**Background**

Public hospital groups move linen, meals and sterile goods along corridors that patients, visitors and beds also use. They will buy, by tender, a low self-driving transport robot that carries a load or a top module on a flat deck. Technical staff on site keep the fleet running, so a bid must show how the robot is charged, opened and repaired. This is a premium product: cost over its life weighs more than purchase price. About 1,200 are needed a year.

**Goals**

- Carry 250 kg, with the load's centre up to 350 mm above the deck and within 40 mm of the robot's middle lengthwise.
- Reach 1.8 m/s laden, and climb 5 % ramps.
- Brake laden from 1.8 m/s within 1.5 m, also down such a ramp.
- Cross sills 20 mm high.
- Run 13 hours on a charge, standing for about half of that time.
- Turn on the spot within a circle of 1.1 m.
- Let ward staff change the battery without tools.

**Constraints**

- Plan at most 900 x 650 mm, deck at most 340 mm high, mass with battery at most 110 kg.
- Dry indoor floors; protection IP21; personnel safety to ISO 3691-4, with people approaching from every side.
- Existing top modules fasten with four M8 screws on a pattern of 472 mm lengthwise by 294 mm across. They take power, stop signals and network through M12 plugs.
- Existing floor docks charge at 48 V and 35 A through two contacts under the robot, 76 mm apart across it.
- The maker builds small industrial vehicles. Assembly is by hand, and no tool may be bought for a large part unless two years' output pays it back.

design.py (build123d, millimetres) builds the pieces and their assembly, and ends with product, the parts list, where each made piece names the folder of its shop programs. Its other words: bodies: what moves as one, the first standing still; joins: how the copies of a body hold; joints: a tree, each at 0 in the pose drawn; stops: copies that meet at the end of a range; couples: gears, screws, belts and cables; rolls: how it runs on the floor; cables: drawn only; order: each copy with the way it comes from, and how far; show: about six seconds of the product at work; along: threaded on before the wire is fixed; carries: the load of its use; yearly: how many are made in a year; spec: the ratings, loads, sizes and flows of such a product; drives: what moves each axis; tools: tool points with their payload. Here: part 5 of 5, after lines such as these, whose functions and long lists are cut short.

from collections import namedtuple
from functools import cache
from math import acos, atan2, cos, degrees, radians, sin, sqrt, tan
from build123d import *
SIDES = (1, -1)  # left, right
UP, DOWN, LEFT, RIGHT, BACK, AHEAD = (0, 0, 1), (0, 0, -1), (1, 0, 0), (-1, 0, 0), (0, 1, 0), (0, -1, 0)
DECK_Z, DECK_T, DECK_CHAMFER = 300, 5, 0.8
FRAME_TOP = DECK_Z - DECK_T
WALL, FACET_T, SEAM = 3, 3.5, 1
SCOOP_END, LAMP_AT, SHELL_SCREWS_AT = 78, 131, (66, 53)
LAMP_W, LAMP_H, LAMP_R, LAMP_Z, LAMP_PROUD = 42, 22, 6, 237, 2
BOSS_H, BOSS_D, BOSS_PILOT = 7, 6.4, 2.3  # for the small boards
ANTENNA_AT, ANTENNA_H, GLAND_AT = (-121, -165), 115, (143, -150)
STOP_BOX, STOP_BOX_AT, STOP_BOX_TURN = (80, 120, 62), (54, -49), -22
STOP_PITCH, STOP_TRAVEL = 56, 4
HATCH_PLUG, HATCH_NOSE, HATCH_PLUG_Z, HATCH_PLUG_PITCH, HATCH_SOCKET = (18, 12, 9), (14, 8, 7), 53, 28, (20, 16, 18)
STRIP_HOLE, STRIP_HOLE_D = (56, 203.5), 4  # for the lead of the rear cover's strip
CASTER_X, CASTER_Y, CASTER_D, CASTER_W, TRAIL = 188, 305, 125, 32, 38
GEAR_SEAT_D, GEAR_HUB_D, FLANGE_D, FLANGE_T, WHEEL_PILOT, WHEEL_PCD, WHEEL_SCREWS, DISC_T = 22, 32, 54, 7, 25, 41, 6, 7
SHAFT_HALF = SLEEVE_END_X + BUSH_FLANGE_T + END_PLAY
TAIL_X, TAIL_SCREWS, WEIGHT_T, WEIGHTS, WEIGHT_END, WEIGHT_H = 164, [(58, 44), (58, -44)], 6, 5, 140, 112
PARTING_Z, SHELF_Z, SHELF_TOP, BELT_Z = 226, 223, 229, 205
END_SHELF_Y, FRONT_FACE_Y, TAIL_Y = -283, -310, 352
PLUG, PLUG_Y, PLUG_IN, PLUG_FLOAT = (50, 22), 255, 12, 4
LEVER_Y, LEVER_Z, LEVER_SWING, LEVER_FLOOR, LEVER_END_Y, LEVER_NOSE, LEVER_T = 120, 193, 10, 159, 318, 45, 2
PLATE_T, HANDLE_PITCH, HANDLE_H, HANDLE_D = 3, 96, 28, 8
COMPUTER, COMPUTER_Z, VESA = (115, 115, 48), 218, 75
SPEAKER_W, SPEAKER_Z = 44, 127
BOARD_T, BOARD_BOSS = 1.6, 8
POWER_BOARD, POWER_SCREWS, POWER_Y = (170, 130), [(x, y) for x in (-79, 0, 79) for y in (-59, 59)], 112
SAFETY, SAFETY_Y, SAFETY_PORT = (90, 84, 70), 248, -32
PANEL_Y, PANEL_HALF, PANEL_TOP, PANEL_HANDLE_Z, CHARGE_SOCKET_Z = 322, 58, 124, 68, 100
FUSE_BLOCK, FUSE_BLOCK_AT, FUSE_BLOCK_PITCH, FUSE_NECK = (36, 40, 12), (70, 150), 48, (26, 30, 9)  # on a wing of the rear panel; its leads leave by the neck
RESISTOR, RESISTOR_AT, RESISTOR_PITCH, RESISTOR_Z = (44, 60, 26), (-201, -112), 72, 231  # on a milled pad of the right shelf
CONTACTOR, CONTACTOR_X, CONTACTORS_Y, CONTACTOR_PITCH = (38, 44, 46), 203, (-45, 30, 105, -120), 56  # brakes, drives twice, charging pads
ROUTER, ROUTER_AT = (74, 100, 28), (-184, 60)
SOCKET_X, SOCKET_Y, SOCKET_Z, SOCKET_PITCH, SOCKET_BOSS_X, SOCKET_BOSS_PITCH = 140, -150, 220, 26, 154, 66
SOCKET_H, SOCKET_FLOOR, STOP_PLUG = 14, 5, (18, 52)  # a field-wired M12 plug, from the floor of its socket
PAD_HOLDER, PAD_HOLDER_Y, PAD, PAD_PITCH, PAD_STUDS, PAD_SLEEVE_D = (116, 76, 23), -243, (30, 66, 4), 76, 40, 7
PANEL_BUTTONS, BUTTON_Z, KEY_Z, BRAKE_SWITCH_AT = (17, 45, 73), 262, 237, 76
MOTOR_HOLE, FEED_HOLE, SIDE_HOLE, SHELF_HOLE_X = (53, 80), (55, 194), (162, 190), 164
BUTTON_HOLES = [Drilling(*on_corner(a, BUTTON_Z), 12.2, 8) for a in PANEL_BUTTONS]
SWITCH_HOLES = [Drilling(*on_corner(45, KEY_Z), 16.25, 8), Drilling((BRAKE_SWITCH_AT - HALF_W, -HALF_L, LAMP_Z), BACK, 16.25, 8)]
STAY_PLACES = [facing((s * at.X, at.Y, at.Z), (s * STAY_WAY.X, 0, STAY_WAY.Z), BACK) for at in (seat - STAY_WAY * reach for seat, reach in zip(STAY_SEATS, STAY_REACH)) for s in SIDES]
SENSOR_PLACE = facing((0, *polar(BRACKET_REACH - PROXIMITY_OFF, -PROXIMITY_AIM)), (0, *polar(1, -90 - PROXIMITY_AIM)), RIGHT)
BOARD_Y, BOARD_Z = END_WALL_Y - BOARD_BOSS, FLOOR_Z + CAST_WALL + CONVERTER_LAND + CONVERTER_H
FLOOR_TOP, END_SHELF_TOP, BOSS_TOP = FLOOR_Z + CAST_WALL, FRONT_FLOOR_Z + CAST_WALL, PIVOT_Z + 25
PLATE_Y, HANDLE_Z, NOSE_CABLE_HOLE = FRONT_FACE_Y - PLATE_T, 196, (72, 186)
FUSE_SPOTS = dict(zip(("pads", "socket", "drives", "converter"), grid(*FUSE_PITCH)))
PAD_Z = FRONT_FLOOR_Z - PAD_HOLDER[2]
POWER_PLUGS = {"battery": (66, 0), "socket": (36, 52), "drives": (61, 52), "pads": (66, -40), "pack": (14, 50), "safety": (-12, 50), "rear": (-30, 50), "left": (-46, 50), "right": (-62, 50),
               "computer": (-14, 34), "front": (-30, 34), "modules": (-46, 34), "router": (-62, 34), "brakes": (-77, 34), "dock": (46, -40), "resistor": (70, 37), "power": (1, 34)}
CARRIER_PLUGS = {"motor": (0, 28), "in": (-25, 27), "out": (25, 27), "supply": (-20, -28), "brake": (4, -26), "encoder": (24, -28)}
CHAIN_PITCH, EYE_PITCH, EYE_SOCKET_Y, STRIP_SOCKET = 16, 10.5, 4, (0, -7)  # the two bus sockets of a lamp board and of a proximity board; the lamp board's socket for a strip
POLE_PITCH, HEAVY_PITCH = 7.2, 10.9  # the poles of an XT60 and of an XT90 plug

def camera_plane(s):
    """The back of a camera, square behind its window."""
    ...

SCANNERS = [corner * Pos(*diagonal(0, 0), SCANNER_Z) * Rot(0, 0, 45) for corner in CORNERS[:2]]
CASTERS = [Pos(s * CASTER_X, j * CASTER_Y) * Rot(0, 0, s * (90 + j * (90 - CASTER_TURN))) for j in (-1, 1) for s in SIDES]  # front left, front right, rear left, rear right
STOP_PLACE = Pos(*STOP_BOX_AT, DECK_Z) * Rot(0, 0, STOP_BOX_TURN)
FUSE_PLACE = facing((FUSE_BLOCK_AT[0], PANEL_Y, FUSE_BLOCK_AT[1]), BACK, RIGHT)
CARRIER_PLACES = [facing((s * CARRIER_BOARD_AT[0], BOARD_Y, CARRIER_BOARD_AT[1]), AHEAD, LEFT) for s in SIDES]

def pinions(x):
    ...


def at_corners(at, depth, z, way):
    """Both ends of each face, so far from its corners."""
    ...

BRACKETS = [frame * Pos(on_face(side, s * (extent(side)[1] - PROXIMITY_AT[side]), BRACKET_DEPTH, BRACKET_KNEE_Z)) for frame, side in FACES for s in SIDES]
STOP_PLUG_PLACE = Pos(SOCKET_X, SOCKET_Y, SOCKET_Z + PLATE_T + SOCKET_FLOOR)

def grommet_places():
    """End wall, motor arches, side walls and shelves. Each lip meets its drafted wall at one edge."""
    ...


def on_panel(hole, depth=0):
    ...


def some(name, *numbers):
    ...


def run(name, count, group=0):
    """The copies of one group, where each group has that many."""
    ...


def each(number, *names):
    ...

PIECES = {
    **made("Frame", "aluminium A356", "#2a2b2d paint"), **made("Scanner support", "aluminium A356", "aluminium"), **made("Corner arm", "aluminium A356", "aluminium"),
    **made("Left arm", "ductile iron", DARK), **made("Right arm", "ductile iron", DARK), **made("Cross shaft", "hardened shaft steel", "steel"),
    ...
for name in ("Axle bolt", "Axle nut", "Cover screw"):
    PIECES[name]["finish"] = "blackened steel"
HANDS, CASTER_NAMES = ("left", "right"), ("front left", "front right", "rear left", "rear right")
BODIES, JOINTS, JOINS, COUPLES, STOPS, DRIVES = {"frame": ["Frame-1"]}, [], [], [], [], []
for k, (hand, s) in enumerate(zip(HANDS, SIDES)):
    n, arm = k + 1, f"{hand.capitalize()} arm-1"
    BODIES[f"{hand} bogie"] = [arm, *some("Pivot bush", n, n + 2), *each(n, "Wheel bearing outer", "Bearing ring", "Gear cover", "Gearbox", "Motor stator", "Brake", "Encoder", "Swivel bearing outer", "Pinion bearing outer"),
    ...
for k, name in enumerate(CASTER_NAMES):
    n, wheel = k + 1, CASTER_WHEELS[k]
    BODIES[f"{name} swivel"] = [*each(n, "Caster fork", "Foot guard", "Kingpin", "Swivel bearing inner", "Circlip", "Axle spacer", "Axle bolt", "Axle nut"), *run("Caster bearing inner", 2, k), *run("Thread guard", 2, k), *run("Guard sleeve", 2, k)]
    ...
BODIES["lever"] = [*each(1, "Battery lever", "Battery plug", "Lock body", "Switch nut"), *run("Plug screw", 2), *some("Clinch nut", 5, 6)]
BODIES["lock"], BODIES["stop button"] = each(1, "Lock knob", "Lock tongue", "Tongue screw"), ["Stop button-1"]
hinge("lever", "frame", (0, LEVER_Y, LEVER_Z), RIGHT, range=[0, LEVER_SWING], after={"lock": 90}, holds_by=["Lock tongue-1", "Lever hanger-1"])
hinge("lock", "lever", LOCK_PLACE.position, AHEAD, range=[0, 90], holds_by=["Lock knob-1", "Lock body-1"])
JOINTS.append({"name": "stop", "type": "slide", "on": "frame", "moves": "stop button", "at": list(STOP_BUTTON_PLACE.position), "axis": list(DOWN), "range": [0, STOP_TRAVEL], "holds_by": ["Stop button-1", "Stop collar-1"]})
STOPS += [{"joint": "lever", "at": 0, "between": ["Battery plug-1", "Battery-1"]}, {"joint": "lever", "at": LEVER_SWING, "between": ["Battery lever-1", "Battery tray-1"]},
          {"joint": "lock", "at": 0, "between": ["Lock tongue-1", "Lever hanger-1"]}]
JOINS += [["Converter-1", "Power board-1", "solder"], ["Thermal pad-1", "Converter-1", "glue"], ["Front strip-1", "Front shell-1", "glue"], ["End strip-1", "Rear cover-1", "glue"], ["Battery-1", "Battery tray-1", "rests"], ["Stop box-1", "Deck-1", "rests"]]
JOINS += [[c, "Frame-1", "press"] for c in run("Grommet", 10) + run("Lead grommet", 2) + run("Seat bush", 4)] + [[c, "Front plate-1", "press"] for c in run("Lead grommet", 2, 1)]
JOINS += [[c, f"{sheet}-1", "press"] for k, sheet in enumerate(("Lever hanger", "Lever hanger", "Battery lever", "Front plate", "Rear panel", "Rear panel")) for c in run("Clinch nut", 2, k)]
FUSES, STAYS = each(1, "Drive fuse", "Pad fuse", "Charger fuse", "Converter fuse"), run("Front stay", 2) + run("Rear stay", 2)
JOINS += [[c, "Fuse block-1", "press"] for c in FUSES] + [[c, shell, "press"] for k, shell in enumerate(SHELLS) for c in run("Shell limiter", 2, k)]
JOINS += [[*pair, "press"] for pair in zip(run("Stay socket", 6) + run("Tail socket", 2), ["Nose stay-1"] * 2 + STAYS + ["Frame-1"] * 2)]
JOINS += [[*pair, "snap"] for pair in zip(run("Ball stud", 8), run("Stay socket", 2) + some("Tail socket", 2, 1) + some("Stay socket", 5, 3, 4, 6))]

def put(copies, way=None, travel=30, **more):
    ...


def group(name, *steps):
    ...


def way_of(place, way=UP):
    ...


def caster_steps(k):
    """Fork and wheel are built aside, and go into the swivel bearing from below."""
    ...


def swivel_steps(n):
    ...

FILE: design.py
def bogie_steps(k):
    n, out, inward = k + 1, (SIDES[k], 0, 0), (-SIDES[k], 0, 0)
    return [group(f"wheel shaft {n}", put(f"Wheel shaft-{n}"), put(f"Bearing ring-{n}", inward, 70), put(each(n, "Wheel bearing inner", "Wheel bearing outer"), inward, 70), put(f"Gear key-{n}", BACK, 15)),
            group(f"gearmotor {n}", put(each(n, "Gearbox", "Gearbox output", "Motor stator", "Motor rotor", "Brake", "Encoder")), put(f"Gear cover-{n}", out, 40), put(run("Gearbox screw", 4, k), out),
                  put(f"Pinion key-{n}", way_of(pinions(0)[k], LEFT), 15), *[put(c, out, 40) for c in each(n, "Pinion", "Pinion washer", "Pinion screw")]),
            group(f"drive wheel {n}", put(f"Wheel rim-{n}"), put(f"Drive tread-{n}", inward, 50)),
            group(f"bogie {n}", put(f"{HANDS[k].capitalize()} arm-1"), put(f"Pivot bush-{n}", inward), put(f"Pivot bush-{n + 2}", out), put(f"@wheel shaft {n}", out, 70), put(run("Ring screw", 4, k), out),
                  put(each(n, "Pinion bearing outer", "Pinion bearing inner"), inward, 40), put(f"Wheel gear-{n}", inward, 60), put(f"End washer-{n + 2}", inward), put(f"End screw-{n + 2}", inward), put(run("Case dowel", 2, k), inward), put(f"@gearmotor {n}", inward, 50),
                  put(run("Case screw", 4, k), out, 45), *[put(c, inward) for c in run("Traction weight", WEIGHTS, k)], put(run("Weight screw", 2, k), inward, 50),
                  put(f"@drive wheel {n}", out, 50), put(run("Wheel screw", WHEEL_SCREWS, k), out), *swivel_steps(n)),
            put(each(n, "Buffer", "Buffer tube"), out), put(f"Buffer screw-{n}", out, 65), put(f"@bogie {n}", out, 260), put(f"End washer-{n}", out), put(f"End screw-{n}", out),
            group(f"rear caster {n}", put(f"Caster carrier-{n}"), *swivel_steps(n + 2)), put(f"@rear caster {n}", out, 150), put(run("Carrier screw", 2, k), UP, 40)]


def lamp_steps(numbers, way):
    return [put(some("Lamp lens", *numbers), way, 15), put(some("Lamp board", *numbers), way, 15), put([c for n in numbers for c in run("Lamp screw", 2, n - 1)], way, 15)]


def sensor_steps(numbers, way):
    """Each board is screwed to its bracket aside."""
    steps = []
    for n in numbers:
        front = way_of(BRACKETS[n - 1] * SENSOR_PLACE)
        steps += [group(f"sensor {n}", put(f"Sensor bracket-{n}"), put(f"Proximity board-{n}", front, 15), put(run("Proximity screw", 2, n - 1), front, 15)),
                  put(f"@sensor {n}", way, 40), put(run("Bracket screw", 2, n - 1), way, 15)]
    return steps


def side_cover_steps(k):
    n, out, inward = k + 1, (SIDES[k], 0, 0), (-SIDES[k], 0, 0)
    return [group(f"side cover {n}", put(f"Side cover-{n}"), put(run("Limiter", 2, n), out, 15), put(run("Ball stud", 2, n + 1), inward, 15), *sensor_steps((5 + 2 * k, 6 + 2 * k), inward)),
            put(f"@side cover {n}", out, 120), put(run("Cover screw", 2, n), out, 20)]


def switch_steps(switch, nut_copy, hole):
    return [put(switch, way_of(on_panel(hole))), put(nut_copy, way_of(on_panel(hole), DOWN), 15 if hole in BUTTON_HOLES else 22)]


ORDER = [
    put("Frame-1"), *[put(f"Grommet-{k + 1}", way_of(place), 15) for k, place in enumerate(grommet_places())], put(run("Lead grommet", 2), UP, 15),
    put("Cross shaft-1", LEFT, 2 * SHAFT_HALF), put(run("Shaft set screw", 2), UP, 20),
    *[step for k in range(4) for step in caster_steps(k)], *bogie_steps(0), *bogie_steps(1),
    group("charging pads", put("Pad holder-1"), put(run("Charging pad", 2), DOWN), put(run("Pad screw", 4), DOWN), *[put(run(name, 4), UP) for name in ("Pad sleeve", "Pad washer", "Pad nut")]),
    put("@charging pads", DOWN), put(run("Holder screw", 4), UP),
    group("power", put("Power board-1"), put("Converter-1", DOWN), put("Thermal pad-1", DOWN)), put("@power", UP, 260), put(run("Converter screw", 4), UP), put(run("Board screw", 6), UP, 15),
    *[step for n in (1, 2) for step in (group(f"controller {n}", put(f"Carrier board-{n}"), put(f"Motor controller-{n}", AHEAD)), put(f"@controller {n}", path=[[0, -8, 0], [0, 0, 200]]), put(some("Board screw", *range(4 + 3 * n, 7 + 3 * n)), AHEAD, 15))],
    put(["Safety controller-1", *run("Contactor", 4), "Router-1", "Brake resistor-1", "Hatch socket-1"], UP, 260), put(run("Tail socket", 2), BACK, 15),
    *[group(f"sockets {n}", put(f"Socket plate-{n}"), put(run("Module socket", 3, n - 1), UP)) for n in (1, 2)], put("@sockets 1", UP, 90), put("@sockets 2", UP, 90), put(run("Unit screw", 20), UP, 15),
    group("rear panel", put("Rear panel-1"), put(run("Clinch nut", 4, 2), AHEAD, 10), put(["Charging socket-1", "Fuse block-1", "Handle-2"], BACK), put(run("Socket screw", 4), BACK), put(run("Rear handle screw", 2), AHEAD)),
    put("@rear panel", UP, 260), put(run("Panel screw", 2), UP, 15),
    group("front plate", put("Front plate-1"), put(run("Clinch nut", 2, 3), BACK, 10), put(["Handle-1", "Loudspeaker-1", *run("Lead grommet", 2, 1)], AHEAD), put(run("Front handle screw", 2), BACK), put(run("Speaker screw", 2), AHEAD, 10),
          *[step for k, s in enumerate(SIDES) for step in (put(each(k + 1, "Camera", "Camera glass"), camera_plane(s).z_dir, 10), put(run("Camera screw", 2, k), -camera_plane(s).z_dir, 12))],
          put("Computer-1", BACK), put(run("Computer screw", 4), AHEAD, 15)),
    put("@front plate", AHEAD, 130), put("Brush-1", AHEAD), put("Nose stay-1", path=[[0, -20, 0], [0, 0, -10], [0, -60, 0]]), put(run("Plate screw", 4), AHEAD, 20), put(run("Stay socket", 2), AHEAD, 15),
    group("lever", put("Battery lever-1"), put(run("Clinch nut", 2, 2), DOWN, 10), put(["Lock body-1", "Lock knob-1"], BACK), put("Switch nut-1", AHEAD), put("Lock tongue-1", path=[[0, -5, 0], [0, 0, 60]]), put("Tongue screw-1", AHEAD),
          put("Battery plug-1", UP, 50), put(run("Plug screw", 2), UP, 10)),
    group("tray", put("Lever hanger-1"), put(run("Clinch nut", 4), DOWN, 10), put("@lever", path=[[0, 7.5, 0], [0, 0, -70]]),
          put("Lever screw-1", LEFT, 15), put("Lever screw-2", RIGHT, 15), put("Lever nut-1", RIGHT, 15), put("Lever nut-2", LEFT, 15), put("Battery tray-1", UP), put(run("Hanger screw", 4), UP, 15),
          put("Key screw-1", UP, 20), put("Key nut-1", DOWN, 20)),
    put("@tray", UP, 140), put(run("Tray screw", 8), UP, 15),
    put("Battery-1", UP, 90),
    *[group(f"scanner {n}", put(f"Scanner support-{n}"), put(each(n, "Scanner", "Scanner hood"), DOWN), put(run("Scanner screw", 4, n - 1), UP, 15)) for n in (1, 2)],
    put(run("Seat bush", 4), UP, 15), put("@scanner 1", UP, 130), put("@scanner 2", UP, 130), put(run("Corner arm", 2), UP, 50), put(run("Corner screw", 12), UP, 50),
    *[step for k, s in enumerate(SIDES) for step in (group(f"side shell {k + 1}", put(f"Side shell-{k + 1}"), put(run("Shell limiter", 2, 4 + k), (s, 0, 0), 15), *lamp_steps((5 + 2 * k, 6 + 2 * k), (-s, 0, 0)), put(f"Side strip-{k + 1}", DOWN)),
                                                     put(f"@side shell {k + 1}", (s, 0, 0), 120), put(run("Shell screw", 2, 4 + k), (s, 0, 0), 15))],
    group("front shell", put("Front shell-1"), put(run("Shell limiter", 4), AHEAD, 15), *lamp_steps((1, 2), BACK), put("Front strip-1", DOWN)), put("@front shell", AHEAD, 90), put(run("Shell screw", 4), AHEAD, 15),
    group("scanner corner", put("Scanner corner-1"), put(run("Shell limiter", 2, 2), BACK, 15), *lamp_steps((3,), AHEAD)),
    group("control corner", put("Control corner-1"), put(run("Shell limiter", 2, 3), BACK, 15), *lamp_steps((4,), AHEAD), *[step for k, h in enumerate(BUTTON_HOLES) for step in switch_steps(f"Panel button-{k + 1}", f"Button nut-{k + 1}", h)],
          *switch_steps("Key switch-1", "Switch nut-2", SWITCH_HOLES[0]), *switch_steps("Brake switch-1", "Switch nut-3", SWITCH_HOLES[1])),
    put("@scanner corner", BACK, 90), put("@control corner", BACK, 90), put(run("Shell screw", 4, 1), BACK, 15),
    put(run("Bumper", 4), UP), put("Deck-1", UP), put(run("Deck screw", 4), UP),
    *[group(f"{hand} lid", put(f"{hand.capitalize()} lid-1"), put(f"{fitting}-1", UP), put(f"{fitting} nut-1", DOWN)) for hand, fitting in zip(HANDS, ("Gland", "Antenna"))],
    put("Stop plug-1", UP, 80), put("@left lid", UP), put("@right lid", UP), put(run("Lid screw", 8), UP, 15),
    *[step for k, out in enumerate(map(way_of, STAY_PLACES)) for step in (put(STAYS[k], out, 140), put(run("Stay screw", 2, k), out, 15), put(f"Stay socket-{k + 3}", out, 15))],
    *side_cover_steps(0), *side_cover_steps(1),
    group("front cover", put("Front cover-1"), put(run("Limiter", 2), AHEAD, 15), put(run("Ball stud", 2), BACK, 15), *sensor_steps((1, 2), BACK)), put("@front cover", AHEAD, 100), put(run("Cover screw", 2), AHEAD, 20),
    group("rear cover", put("Rear cover-1"), *sensor_steps((3, 4), AHEAD), put("End strip-1", DOWN, 10), put("Hatch plug-1", AHEAD, 15), put(run("Hatch screw", 2), AHEAD, 15),
          put(run("Ball stud", 2, 1), AHEAD, 15), put(run("Cover latch", 2), BACK), put(run("Latch clip", 2), DOWN, 15)),
    put(FUSES, BACK, 60), put("@rear cover", BACK, 100),
    put(each(1, "Stop box", "Stop box inlet", "Reset button", "Stop collar", "Stop button"), UP)]

# The 48 V leads and the brakes' feed are single cores. Every other cable holds all cores of its circuit, out and back.
# Plugs, ring terminals and the ties that grip each cable beside its grommet, and the lever's leads to the loom, aren't drawn
def cable(d, finish, *way):
    """Straight runs with a bend of four diameters at each corner. A body's name carries the corners that follow it."""
    body, knots = "frame", []
    for item in way:
        if isinstance(item, str):
            body = item
        else:
            knots.append((body, Vector(item)))
    runs = [(b - a).normalized() for (_, a), (_, b) in zip(knots, knots[1:])]
    through = [(*knots[0], runs[0])]
    for (body, p), before, after in zip(knots[1:], runs, runs[1:]):
        trim = 4 * d * tan(radians(before.get_angle(after)) / 2)
        through += [(body, p - before * trim, before), (body, p + after * trim, after)]
    return drawn(d, finish, [*through, (*knots[-1], runs[-1])])


def loop(d, finish, points):
    """A cable that curves freely through its points."""
    p = [Vector(q) for q in points]
    return drawn(d, finish, [("frame", b, (c - a).normalized()) for a, b, c in zip([p[0], *p], p, [*p[1:], p[-1]])])


def drawn(d, finish, through):
    return {"d": d, "finish": finish, "through": [[body, [round(v, 2) for v in p], [round(v, 3) for v in way]] for body, p, way in through]}


def sided(s, *points):
    return [(s * x, y, z) for x, y, z in points]


def down_to(name, z, dx=0):
    """The corner over a socket of the power board, and the socket."""
    x, y = POWER_PLUGS[name]
    return (x + dx, POWER_Y + y, z), (x + dx, POWER_Y + y, BOARD_Z + BOARD_T)


def up_from(name, z, dx=0):
    return down_to(name, z, dx)[::-1]


def from_fuse(use, reach):
    """A lead's place on the back of the fuse block, and the corner ahead of it; the common feed lies in the middle."""
    return [(FUSE_PLACE * Pos(*FUSE_SPOTS.get(use, (0, 0)), -FUSE_NECK[2] - out)).position for out in (0, reach)]


def into_carrier(k, name, reach, dx=0):
    """The corner in front of a socket of a carrier board, and the socket."""
    x, z = CARRIER_PLUGS[name]
    return [(CARRIER_PLACES[k] * Pos(x + dx, z, BOARD_T + out)).position for out in (reach, 0)]


def from_safety(column, row, z):
    x, y = column * SAFETY[0] / 8, SAFETY_Y + row * (SAFETY[1] / 2 - 8)
    return (x, y, FLOOR_TOP + SAFETY[2] - 8), (x, y, z)


def along_trough(column, z):
    """From a front terminal of the safety controller up to its lane between the lever's cheeks, and on over the motor arches."""
    x = column * SAFETY[0] / 8
    return *from_safety(column, -1, 122), (x, 186, 134), (x, 178, z), (x, -84, z)


def onto_shelf(s, across, along, z):
    """Out through the trough's side and up through the shelf, in one of the places that the two holes have."""
    y, x = SIDE_HOLE[0] + along, SHELF_HOLE_X - across
    return sided(s, (x, y, SIDE_HOLE[1] + across), (x, y, z))


def by_notch(s, across, z, drop=0):
    """From a shelf through its notch to the gap beside the tray."""
    return sided(s, (171 - across, across - 71, z), (117 - across, across - 125, z - drop))


def feed(s, across, up, *stations):
    """Points in line with a hole of the end wall."""
    return sided(s, *[(FEED_HOLE[0] + across, y, FEED_HOLE[1] + up) for y in stations])


def plugged(place, at, reach):
    """The corner behind a socket of a small board, and the socket. place: its z axis points inward."""
    return [(place * Pos(*at, out)).position for out in (reach, 0)]


def lamp(k, side, reach):
    """side 0 is the socket for a strip."""
    return plugged(LAMPS[k], (side * CHAIN_PITCH / 2, 0) if side else (STRIP_SOCKET[0], -STRIP_SOCKET[1]), reach)


def eye(k, side, reach=18):
    return plugged(EYES[k], (side * EYE_PITCH / 2, 0), reach)


def terminal(k, end):
    return CONTACTOR_X, CONTACTORS_Y[k] + 11 * end, SHELF_TOP + CONTACTOR[2] + 5


def coil(k, end):
    return CONTACTOR_X + CONTACTOR[0] / 2, CONTACTORS_Y[k] + 6 * end, SHELF_TOP + 22


def resistor_post(side):
    return RESISTOR_AT[0] - 11 * side, RESISTOR_AT[1], RESISTOR_Z + RESISTOR[2] + 4


def to_router(k, lane):
    """The corner before a port, and the port."""
    y, z = ROUTER_AT[1] + 18 * (k - 2), SHELF_TOP + 13
    return (-lane, y, z), (ROUTER_AT[0] - ROUTER[0] / 2 + 10, y, z)


def from_scanner(k, z):
    """Its system plug has a socket for the safety cable and one for Ethernet."""
    return [(SCANNERS[k] * Pos(-56, y, z)).position for y in (26, 66)]


def from_module(s, k, z):
    return sided(s, *[(SOCKET_X, SOCKET_Y + k * SOCKET_PITCH, level) for level in (SOCKET_Z + PLATE_T - 10, z)])


def behind_panel(hole, depth):
    return (on_panel(hole) * Pos(0, 0, -depth)).position


RUBBER, RED, SIGNAL, DATA = "black rubber", "red plastic", "grey plastic", "green plastic"
LAMPS, EYES = at_corners(LAMP_AT, WALL + BOSS_H + BOARD_T, LAMP_Z, BACK), [p * SENSOR_PLACE * Pos(0, EYE_SOCKET_Y) * Rot(0, 180, 0) for p in BRACKETS]
COMPUTER_FOOT, COMPUTER_SIDE, PLUG_FOOT = COMPUTER_Z - COMPUTER[1] / 2, COMPUTER[0] / 2, LEVER_FLOOR + LEVER_T
ROUTER_FRONT, ROUTER_BACK = (ROUTER_AT[1] + s * ROUTER[1] / 2 for s in (-1, 1))
CABLES = []

# 48 V. Plus goes from the battery to the fuse block, and from there to the charging socket and the power board; all minus leads meet on that board
CABLES += [cable(6, RED, "lever", (HEAVY_PITCH / 2, PLUG_Y, PLUG_FOOT), (HEAVY_PITCH / 2, PLUG_Y, 135), "frame", (39, 212, 129), (61, 243, 137), *from_fuse("feed", 18)[::-1]),
           cable(6, RUBBER, "lever", (-HEAVY_PITCH / 2, PLUG_Y, PLUG_FOOT), (-HEAVY_PITCH / 2, PLUG_Y, 135), "frame", (-13, 179, 129), *down_to("battery", 161, -HEAVY_PITCH / 2)),
           cable(5, RED, *from_fuse("socket", 40), (57, 273, CHARGE_SOCKET_Z), (57, PANEL_Y - 9, CHARGE_SOCKET_Z), (12, PANEL_Y - 9, CHARGE_SOCKET_Z)),
           cable(5, RUBBER, (-12, PANEL_Y - 9, CHARGE_SOCKET_Z), (-57, PANEL_Y - 9, CHARGE_SOCKET_Z), (-57, 185, CHARGE_SOCKET_Z), *down_to("socket", CHARGE_SOCKET_Z, -POLE_PITCH / 2)),
           cable(3, RED, *from_fuse("converter", 18), (72, 223, 127), *down_to("socket", 96, POLE_PITCH / 2)),
           cable(6, RED, *from_fuse("pads", 18), (79, 229, 139), *down_to("battery", 97, HEAVY_PITCH / 2))]

# The charging pads to the power board; the plus pad has a contactor of its own
for s, colour in zip(SIDES, (RED, RUBBER)):
    stud = (PAD_PITCH / 2, PAD_HOLDER_Y - PAD_STUDS / 2)
    onward = [(112, -166, 200), (120, -160, 268), *by_notch(1, -4, 289)[::-1], terminal(3, -1)] if s > 0 else [(-68, 24, 184), (-56, 66, 112), *down_to("pads", 112, -HEAVY_PITCH / 2)]
    CABLES.append(cable(6, colour, *sided(s, (*stud, PAD_Z + 12), (*stud, 84), (80, -264, 125), (74, -264, 200)), *feed(s, 6, 4, -226, -162), *onward))
CABLES += [cable(6, RED, terminal(3, 1), *by_notch(1, -4, 281), (120, -140, 184), (71, -136, 184), *down_to("pads", 184, HEAVY_PITCH / 2)),
           cable(4, SIGNAL, *up_from("dock", 90), (61, 101, 121), (96, 162, 183), *onto_shelf(1, -7, 0, 244), (250, 140, 244), (250, coil(3, 1)[1], 251), coil(3, 1)),
           cable(4, SIGNAL, "lever", (-14, PLUG_Y, PLUG_FOOT), (-14, PLUG_Y, 140), "frame", (0, 200, 140), (0, 186, 120), *down_to("pack", 114))]

# Through both contactors to the controllers and straight back. One lead ties the controllers' side to the power board, for precharge and chopper; two go on to the braking resistor
CABLES += [cable(6, RED, *from_fuse("drives", 18), (65, 172, 182), (86, 156, 186), *onto_shelf(1, -4, -6, 280), terminal(2, 1)), cable(6, RED, terminal(2, -1), terminal(1, 1)),
           cable(5, RED, *up_from("drives", 92, HEAVY_PITCH / 2), (72, 156, 194), *onto_shelf(1, 4, -6, 284), (160, 40, 284), terminal(1, -1)),
           cable(5, RED, terminal(1, -1), (172, -8, 280), *by_notch(1, 4, 262), (112, -152, 192), *feed(1, -6, -3, -158, -257), *into_carrier(0, "supply", 45, POLE_PITCH / 2)),
           cable(5, RED, terminal(1, -1), (166, 6, 280), *by_notch(1, 4, 250, 6), (112, -130, 156), (-44, -140, 156), *feed(-1, -6, -3, -147, -257), *into_carrier(1, "supply", 45, POLE_PITCH / 2)),
           *[cable(5, RUBBER, *up_from("drives", 110 - 5 * s, -HEAVY_PITCH / 2), *sided(s, (56, 90, 130), (56, 36, 181), (56, -110, 181)), *feed(s, 0, -7, -165, -250), *into_carrier(k, "supply", 38, -POLE_PITCH / 2))
             for k, s in enumerate(SIDES)],
           cable(5, RED, *up_from("resistor", 94, POLE_PITCH / 2), (-10, 124, 138), (-53, 150, 155), (-86, 168, 194), *onto_shelf(-1, 4, 6, 250), (-178, 122, 269), resistor_post(1)),
           cable(5, RED, *up_from("resistor", 96, -POLE_PITCH / 2), (1, 141, 112), (-45, 138, 148), (-74, 156, 194), *onto_shelf(-1, 4, -6, 261), (-185, -66, 263), resistor_post(-1))]

# Each controller to its motor, brake and encoder, and the encoder's second output to the safety controller, all with slack for the bogie
for k, (hand, s) in enumerate(zip(HANDS, SIDES)):
    x, z = MOTOR_HOLE
    CABLES += [cable(7, "orange plastic", *into_carrier(k, "motor", 38)[::-1], *sided(s, (x + 5, -248, z - 1), (x + 5, -186, z - 1)), f"{hand} bogie", *sided(s, (x + 7, -150, z + 8), (x + 5, -122, z), (x + 5, -98, z - 2))),
               cable(3, SIGNAL, *into_carrier(k, "brake", 24)[::-1], *sided(s, (x - 1, -236, z + 6), (x - 1, -184, z + 6)), f"{hand} bogie", *sided(s, (x, -146, z + 14), (x - 1, -117, z + 5), (32, -90.5, z + 5))),
               cable(4, DATA, *into_carrier(k, "encoder", 20)[::-1], *sided(s, (x - 4, -228, z - 5), (x - 4, -184, z - 5)), f"{hand} bogie", *sided(s, (x - 1, -146, z - 10), (x - 3, -114, z - 5), (18, -92, z - 6), (14, -70, z + 2))),
               cable(4, DATA, *along_trough(2.4 * s, 186), *sided(s, (27, -168, 186), (40, -170, z + 2)), f"{hand} bogie", *sided(s, (x - 3, -140, z), (x - 6, -114, z + 1), (24, -99, z + 2), (14, -88, z + 6), (14, -76, z + 14)))]

# The stop circuit: safety controller, contactor coils, drives, scanners, stop box and control panel
CABLES += [cable(4, SIGNAL, *up_from("safety", 124), *from_safety(-1.4, -1, 124)[::-1]),
           cable(5, SIGNAL, *from_safety(3.5, -1, 126), (70, 190, 130), (76, 168, 194), *onto_shelf(1, 4, 6, 264), (244, 150, 264), (244, coil(2, 1)[1], 251), coil(2, 1)),
           *[cable(3, SIGNAL, coil(k + 1, -1), (238, *coil(k + 1, -1)[1:]), (238, *coil(k, 1)[1:]), coil(k, 1)) for k in range(2)],
           cable(4, SIGNAL, *along_trough(3, 194), *feed(1, -5, 4, -140, -232), *into_carrier(0, "in", 20, -3)),
           cable(4, SIGNAL, *into_carrier(0, "out", 33)[::-1], (44, -243, 175), (-44, -243, 175), *into_carrier(1, "in", 33)),
           cable(4, SIGNAL, *into_carrier(1, "out", 30)[::-1], (-20, -242, 126), (-20, -280, 126), (-20, -280, COMPUTER_FOOT)),
           cable(5, RUBBER, *from_safety(3, 1, 120), (70, 237, 134), (81, 204, 159), (96, 168, 186), *onto_shelf(1, -4, 6, 254), (256, 160, 254), (256, -160, 254), *from_scanner(0, -10)[::-1]),
           cable(5, RUBBER, *from_safety(-3, 1, 126), (-62, 250, 126), (-74, 200, 140), (-72, 168, 186), *onto_shelf(-1, -4, 6, 252), *from_scanner(1, -10)[::-1]),
           cable(5, SIGNAL, *from_safety(1, 1, 124), (78, 280, 127), (96, 277, 173), (148, 284, 196), (178, 314, KEY_Z), (222, 332, KEY_Z), behind_panel(SWITCH_HOLES[0], 24)),
           *[cable(2, SIGNAL, (250, 360, KEY_Z + 3), (232, 344, KEY_Z + 6), (232, 344, BUTTON_Z), behind_panel(h, 16)) for h in BUTTON_HOLES[1:]],
           cable(3, SIGNAL, *up_from("power", 92), (62, 199, 149), (88, 241, 180), (96, 255, 189), (154, 280, 186), (182, 306, 229), (240, 322, 229), (244, 342, BUTTON_Z), behind_panel(BUTTON_HOLES[0], 16)),
           cable(3, SIGNAL, (251, 361, KEY_Z - 3), (236, 346, KEY_Z - 3), (209, 346, LAMP_Z), behind_panel(SWITCH_HOLES[1], 24) + Vector(3, 0, 0)),
           loop(6, RUBBER, [(SOCKET_X, SOCKET_Y, STOP_PLUG_PLACE.position.Z + STOP_PLUG[1] - 4), (SOCKET_X + 0.2, SOCKET_Y, FRAME_TOP - 14), (*GLAND_AT, FRAME_TOP - 2), (*GLAND_AT, FRAME_TOP + 2), (*GLAND_AT, DECK_Z + 16), (143, -150, 324),
                            (137, -150, 351), (118, -150, 373), (88, -150, 381), (53, -150, 374), (8, -150, 356), (-30, -150, 337), (-58, -156, 315), (-70, -181, 304), (-47, -204, 310), (1, -200, 324), (52, -187, 332),
                            (98, -186, 337), (122, -209, 328), (112, -238, 314), (85, -246, 310), (55, -246, 309), (24, -238, 309), (4, -212, 313), (3, -180, 316), (15, -146, 314),
                            (STOP_PLACE * Pos(0, -STOP_BOX[1] / 2 - 16, 14)).position]),
           loop(16, "black fabric", [(100, -243, 312), (85, -246, 310), (55, -246, 309), (24, -238, 309)])]  # braided sleeve

# The brakes' 24 V go through the first contactor
CABLES += [cable(3, RED, *up_from("brakes", 87), (-39, 172, 114), (47, 188, 89), (96, 162, 190), *onto_shelf(1, 0, 0, 289), (230, 130, 289), (230, *terminal(0, 1)[1:]), terminal(0, 1)),
           cable(3, RED, terminal(0, -1), *by_notch(1, 3, 272), (110, -160, 240), (108, -176, 204), *feed(1, 0, 7.5, -174, -240), (27, -240, 201), *into_carrier(0, "in", 30, 4))]

# The six sockets under the lids. Left: inputs and outputs, stop, supply. Right: the top module's safety signals, network, supply
for s in SIDES:
    ends = {-1: along_trough(0.5 * s, 186)[::-1], 0: along_trough(1.4, 186)[::-1], 1: [(21 * s, -80, 177), (21 * s, 36, 177), *down_to("modules", 112 + 6 * s, 2 * s)]}
    for k, way in ends.items():
        if s > 0 or k:
            CABLES.append(cable(4, SIGNAL, *from_module(s, k, 165), (way[0][0], SOCKET_Y + k * SOCKET_PITCH, 165), *way))

# Ethernet: both scanners, the safety controller, a module socket and the computer to the router
CABLES += [cable(5, DATA, (-COMPUTER_SIDE, -292, 236), (-170, -292, 236), (-250, -200, 242), *to_router(2, 250)),
           cable(5, DATA, *from_scanner(0, -22), (236, -160, 242), (236, -82, 242), *by_notch(1, -4, 242), (120, -131, 148), (-120, -131, 148), *by_notch(-1, -4, 242)[::-1], (-244, -40, 242), *to_router(1, 244)),
           cable(4, DATA, *from_module(-1, 0, 180), (-104, SOCKET_Y, 180), (-112, -140, 230), *by_notch(-1, 4, 252)[::-1], (-238, -20, 244), *to_router(0, 238)),
           cable(5, DATA, *from_scanner(1, -22), (-250, 150, 242), *to_router(3, 250)),
           cable(5, RUBBER, (SAFETY_PORT, SAFETY_Y, FLOOR_TOP + SAFETY[2] - 12), (SAFETY_PORT, SAFETY_Y, 128), (-48, 204, 130), (-78, 162, 134), (-80, 162, 190), *onto_shelf(-1, 0, 0, 256), (-242, 140, 256), *to_router(4, 242))]

# 24 V and data: computer, router, antenna, cameras and loudspeaker
CABLES += [cable(5, RUBBER, *up_from("computer", 150), (-44, 40, 196), *feed(-1, -4, 6, -150, -226), (-28, -226, 236), (-28, FRONT_FACE_Y + COMPUTER[2], 236)),
           cable(4, RUBBER, *up_from("router", 150), (-70, 156, 186), *onto_shelf(-1, -4, -6, 246), (-168, ROUTER_BACK, 246)),
           cable(3, RUBBER, (*ANTENNA_AT, DECK_Z - 7), (*ANTENNA_AT, 276), (-122, -120, 272), (-170, -72, 266), (-170, ROUTER_FRONT, 246)),
           cable(2.5, RUBBER, (SPEAKER_W / 2, PLATE_Y - 9, SPEAKER_Z + 12), (32, PLATE_Y - 9, SPEAKER_Z + 14), (40, PLATE_Y - 9, 164), (70, PLATE_Y - 14, 184), (70, -280, 184), (COMPUTER_SIDE, -280, 184))]
for s in SIDES:
    port = camera_plane(s).from_local_coords((37, 0, 0))
    CABLES.append(cable(3.5, RUBBER, port, port - camera_plane(s).z_dir * 12, *sided(s, (60, -296, 138), (34, -290, 138), (34, -290, COMPUTER_FOOT))))

# 24 V and bus to the lamps, their leads to the status strips, and from the computer round each side to the proximity boards
CABLES += [cable(4, SIGNAL, *up_from("front", 150), (-52, 40, 189), *feed(-1, 6, -3, -150, -214), (-90, -250, 228), (-90, -336, 232), *lamp(1, -1, 40)),
           cable(3, SIGNAL, *lamp(1, 1, 24)[::-1], (-90, -345, 244), (90, -345, 244), *lamp(0, -1, 18)),
           cable(2, RUBBER, *lamp(1, 0, 14)[::-1], (-150, -309, 227), (-150, -309, 210), (-160, -356, 214.5), (-135, -356, 217.5)),
           *[cable(4, SIGNAL, *up_from("rear", 100 + 2 * s, 2 * s), *sided(s, (49, 205, 119), (91, 256, 172), (116, 272, 190), (116, 288, 238), (118, 346, LAMP_Z)), *lamp(k, s, 22)) for k, s in zip((3, 2), SIDES)]]
for k, (hand, s) in enumerate(zip(HANDS, SIDES)):
    rear, front = (4 + 2 * k, 5 + 2 * k)[::s]
    hole = sided(s, (69, PLATE_Y - 12, 188), (68, -336, 166))
    CABLES += [cable(4, SIGNAL, *up_from(hand, 130 + 20 * s), *sided(s, (60, 162, 152), (60, 162, 197)), *onto_shelf(s, 7, 0, 274), *sided(s, (200, 196, 274), (244, 236, 246)), *lamp(rear, s, 24)),
               cable(3, SIGNAL, *lamp(rear, -s, 14)[::-1], *sided(s, (262, 200, 232), (262, -200, 232)), *lamp(front, s, 14)),
               cable(2, RUBBER, *lamp(rear, 0, 14)[::-1], *sided(s, (240, 240, 226), (194, 240, 226), (194, 240, 209), (246, 244, 212), (246, 210, 217.5))),
               cable(4, SIGNAL, *sided(s, (48, -280, COMPUTER_FOOT), (48, -280, 142), (82, -274, 146), (82, -274, 188)), *hole, *sided(s, (94, -360, 166), (108, -373, 142), (140, -366, 143), (178, -366, 143), (200, -360, 160)), *eye(k, -s, 20)),
               cable(3, SIGNAL, *eye(k, s)[::-1], *sided(s, (272, -346, 162), (244, -312, 162)), *eye(front, -s)),
               cable(3, SIGNAL, *eye(front, s)[::-1], *eye(rear, -s))]

# The rear cover unplugs as it comes off. One rear lamp sends the bus to its connector, the other the strip's lead
for k, s, d, way in zip((3, 2), SIDES, (3, 2), (lamp(3, -1, 34), lamp(2, 0, 30))):
    CABLES.append(cable(d, SIGNAL, *way[::-1], *sided(s, (123, 340, 228), (122, 290, 226), (122, 288, 180), (96, 291, 172), (88, 298, 154), (72, 313, 111), (54, 331, 54), (HATCH_SOCKET[0] / 2, 333, 54))))
CABLES += [cable(3, SIGNAL, (4, 353.5, HATCH_PLUG_Z + 6), (4, 354.5, 80), (60, 354.5, 84), (84, 356, 100), (108, 372, 136), (200, 358, 140), *eye(3, 1, 26)),
           cable(3, SIGNAL, *eye(3, -1, 22)[::-1], (200, 350, 152), (158, 360, 146), (108, 374, 144), (84, 356, 108), (62, 349, 104), (-60, 350, 104), (-82, 356, 102), (-108, 372, 138), (-200, 358, 140), *eye(2, -1, 26)),
           cable(2, RUBBER, (-4, 353.5, HATCH_PLUG_Z + 6), (-4, 354.5, 80), (-30, 343, 100), (-STRIP_HOLE[0], 338, 176), (-STRIP_HOLE[0], 335, STRIP_HOLE[1]), (-STRIP_HOLE[0], 351, STRIP_HOLE[1] + 1))]


# ---- Show
def casters_at(rolled, way):
    """The casters after so much travel, trailing behind a run forward (1) or backward (-1)."""
    moves = {}
    for name, place in zip(CASTER_NAMES, CASTERS):
        moves[f"{name} swivel"] = round((180 - 90 * way - place.orientation.Z) % 360 - 180)
        moves[f"{name} caster"] = round(degrees(rolled / (CASTER_D / 2)))
    return moves


SHOW = [{"light": True, "seconds": 0.5},
        {"move": {"roll": 150, **casters_at(150, 1)}, "seconds": 1, "steady": True},
        {"move": {"roll": 1000, **casters_at(1000, 1)}, "seconds": 2},
        {"move": {"stop": STOP_TRAVEL}, "seconds": 0.4}, {"move": {"stop": 0}, "seconds": 0.4},
        {"move": {"roll": 860, **casters_at(1140, -1)}, "seconds": 0.9, "steady": True},
        {"move": {"roll": 400, **casters_at(1600, -1)}, "seconds": 1.2}]

product = {
    "name": "Low indoor transport robot, 250 kg", "yearly": 1200,
    "pieces": PIECES, "bodies": BODIES, "joins": JOINS, "joints": JOINTS, "stops": STOPS, "couples": COUPLES, "drives": DRIVES,
    "rolls": {"along": list(AHEAD), "wheels": [[f"{hand} wheel", f"Drive tread-{k + 1}"] for k, hand in enumerate(HANDS)]},
    # The body stands on the cross shaft, 150 ahead of the middle, and on the rear casters. So a load goes on behind the shaft first, and ends with its centre at most 50 ahead of the middle and 400 over the deck.
    # The controllers brake with 30 Nm a wheel at most, as the spring brakes do: that is 1.73 m/s2 laden, and tips the body forward with 260 Nm against 350. Past that the buffers catch it, and the front casters carry it
    "tools": [{"on": "Deck-1", "at": [0, 0, DECK_Z], "payload_kg": 250}],
    "carries": [{"on": ["Deck-1"], "newtons": 2450}],
    # Rails
    #   48 V, 67 A peak: battery with its 80 A fuse, through the lever's plug (10 mm2) to the fuse block behind the rear cover; its minus to the power board.
    #   48 V charging: from the socket through a 30 A fuse; from the pads through the fourth contactor, an ideal diode and a 60 A fuse. The contactor closes only when the dock's voltage stands on the pads,
    #     and the diode keeps the battery's off them.
    #     Before the contactors close, the power board fills the controllers' capacitors through 100 ohms. From 57.6 V its chopper burns what the battery refuses in the braking resistor on the right shelf.
    #   24 V, 8.3 A: converter under the power board, 7.5 A fuse, switched on and off by the first panel button. Its loss of 20 W goes through the thermal pad into the frame, with a rise of 18 K.
    #     Nine outlets with self-resetting fuses: computer, router, safety controller, brakes, module sockets and four lamp lines.
    #     The safety controller passes it on to the scanners and to the servo controllers' logic, so that these count on through a stop.
    #   24 V brakes, 2 A: their outlet, the first contactor, both carrier boards, and back over a transistor on each.  3.3 V, 0.5 A at most: a regulator on each board that has a controller.
    # Users
    #   Each motor (11 A rated, 30 A peak): servo controller on its carrier board, orange cable. Its brake: between the brakes' rail and that board's transistor, grey cable.
    #   Each encoder: one green cable to that controller, with the Hall signals, and one to the safety controller, which watches the speed and picks the scanners' fields.
    #   Stop button and reset: two channels through the gland and a left module socket to the safety controller. It has the controllers brake at once (stop category 1), and at standstill,
    #     or as soon as the speed fails to fall, drops their torque-off inputs, the three contactors of drives and brakes, and the brakes' transistors. It reads back the mirror contacts, the torque-off state and both coils' returns.
    #   Scanners, key switch, the other panel buttons and the brake release switch: safety controller, one cable to each scanner and one to the control corner.
    #     The release switch only asks, on two channels: the safety controller then opens the brakes with the torque off, and shuts them again above walking pace.
    #   Scans, safety controller and a right module socket: Ethernet through the router to the computer. Cameras: USB to the computer. Loudspeaker: computer. There is no fan.
    #   Lamp boards: RS-485 from the power board; four of them switch the three colours of a status strip. Proximity boards: RS-485 from the computer round each side, and from a lamp line on the rear cover.
    "cables": CABLES, "order": ORDER, "show": SHOW,
    "spec": {"size": [580, 800, None], "grams": 96500, "volts": 48, "watts": 1000, "ip": 21, "run_hours": 13}}
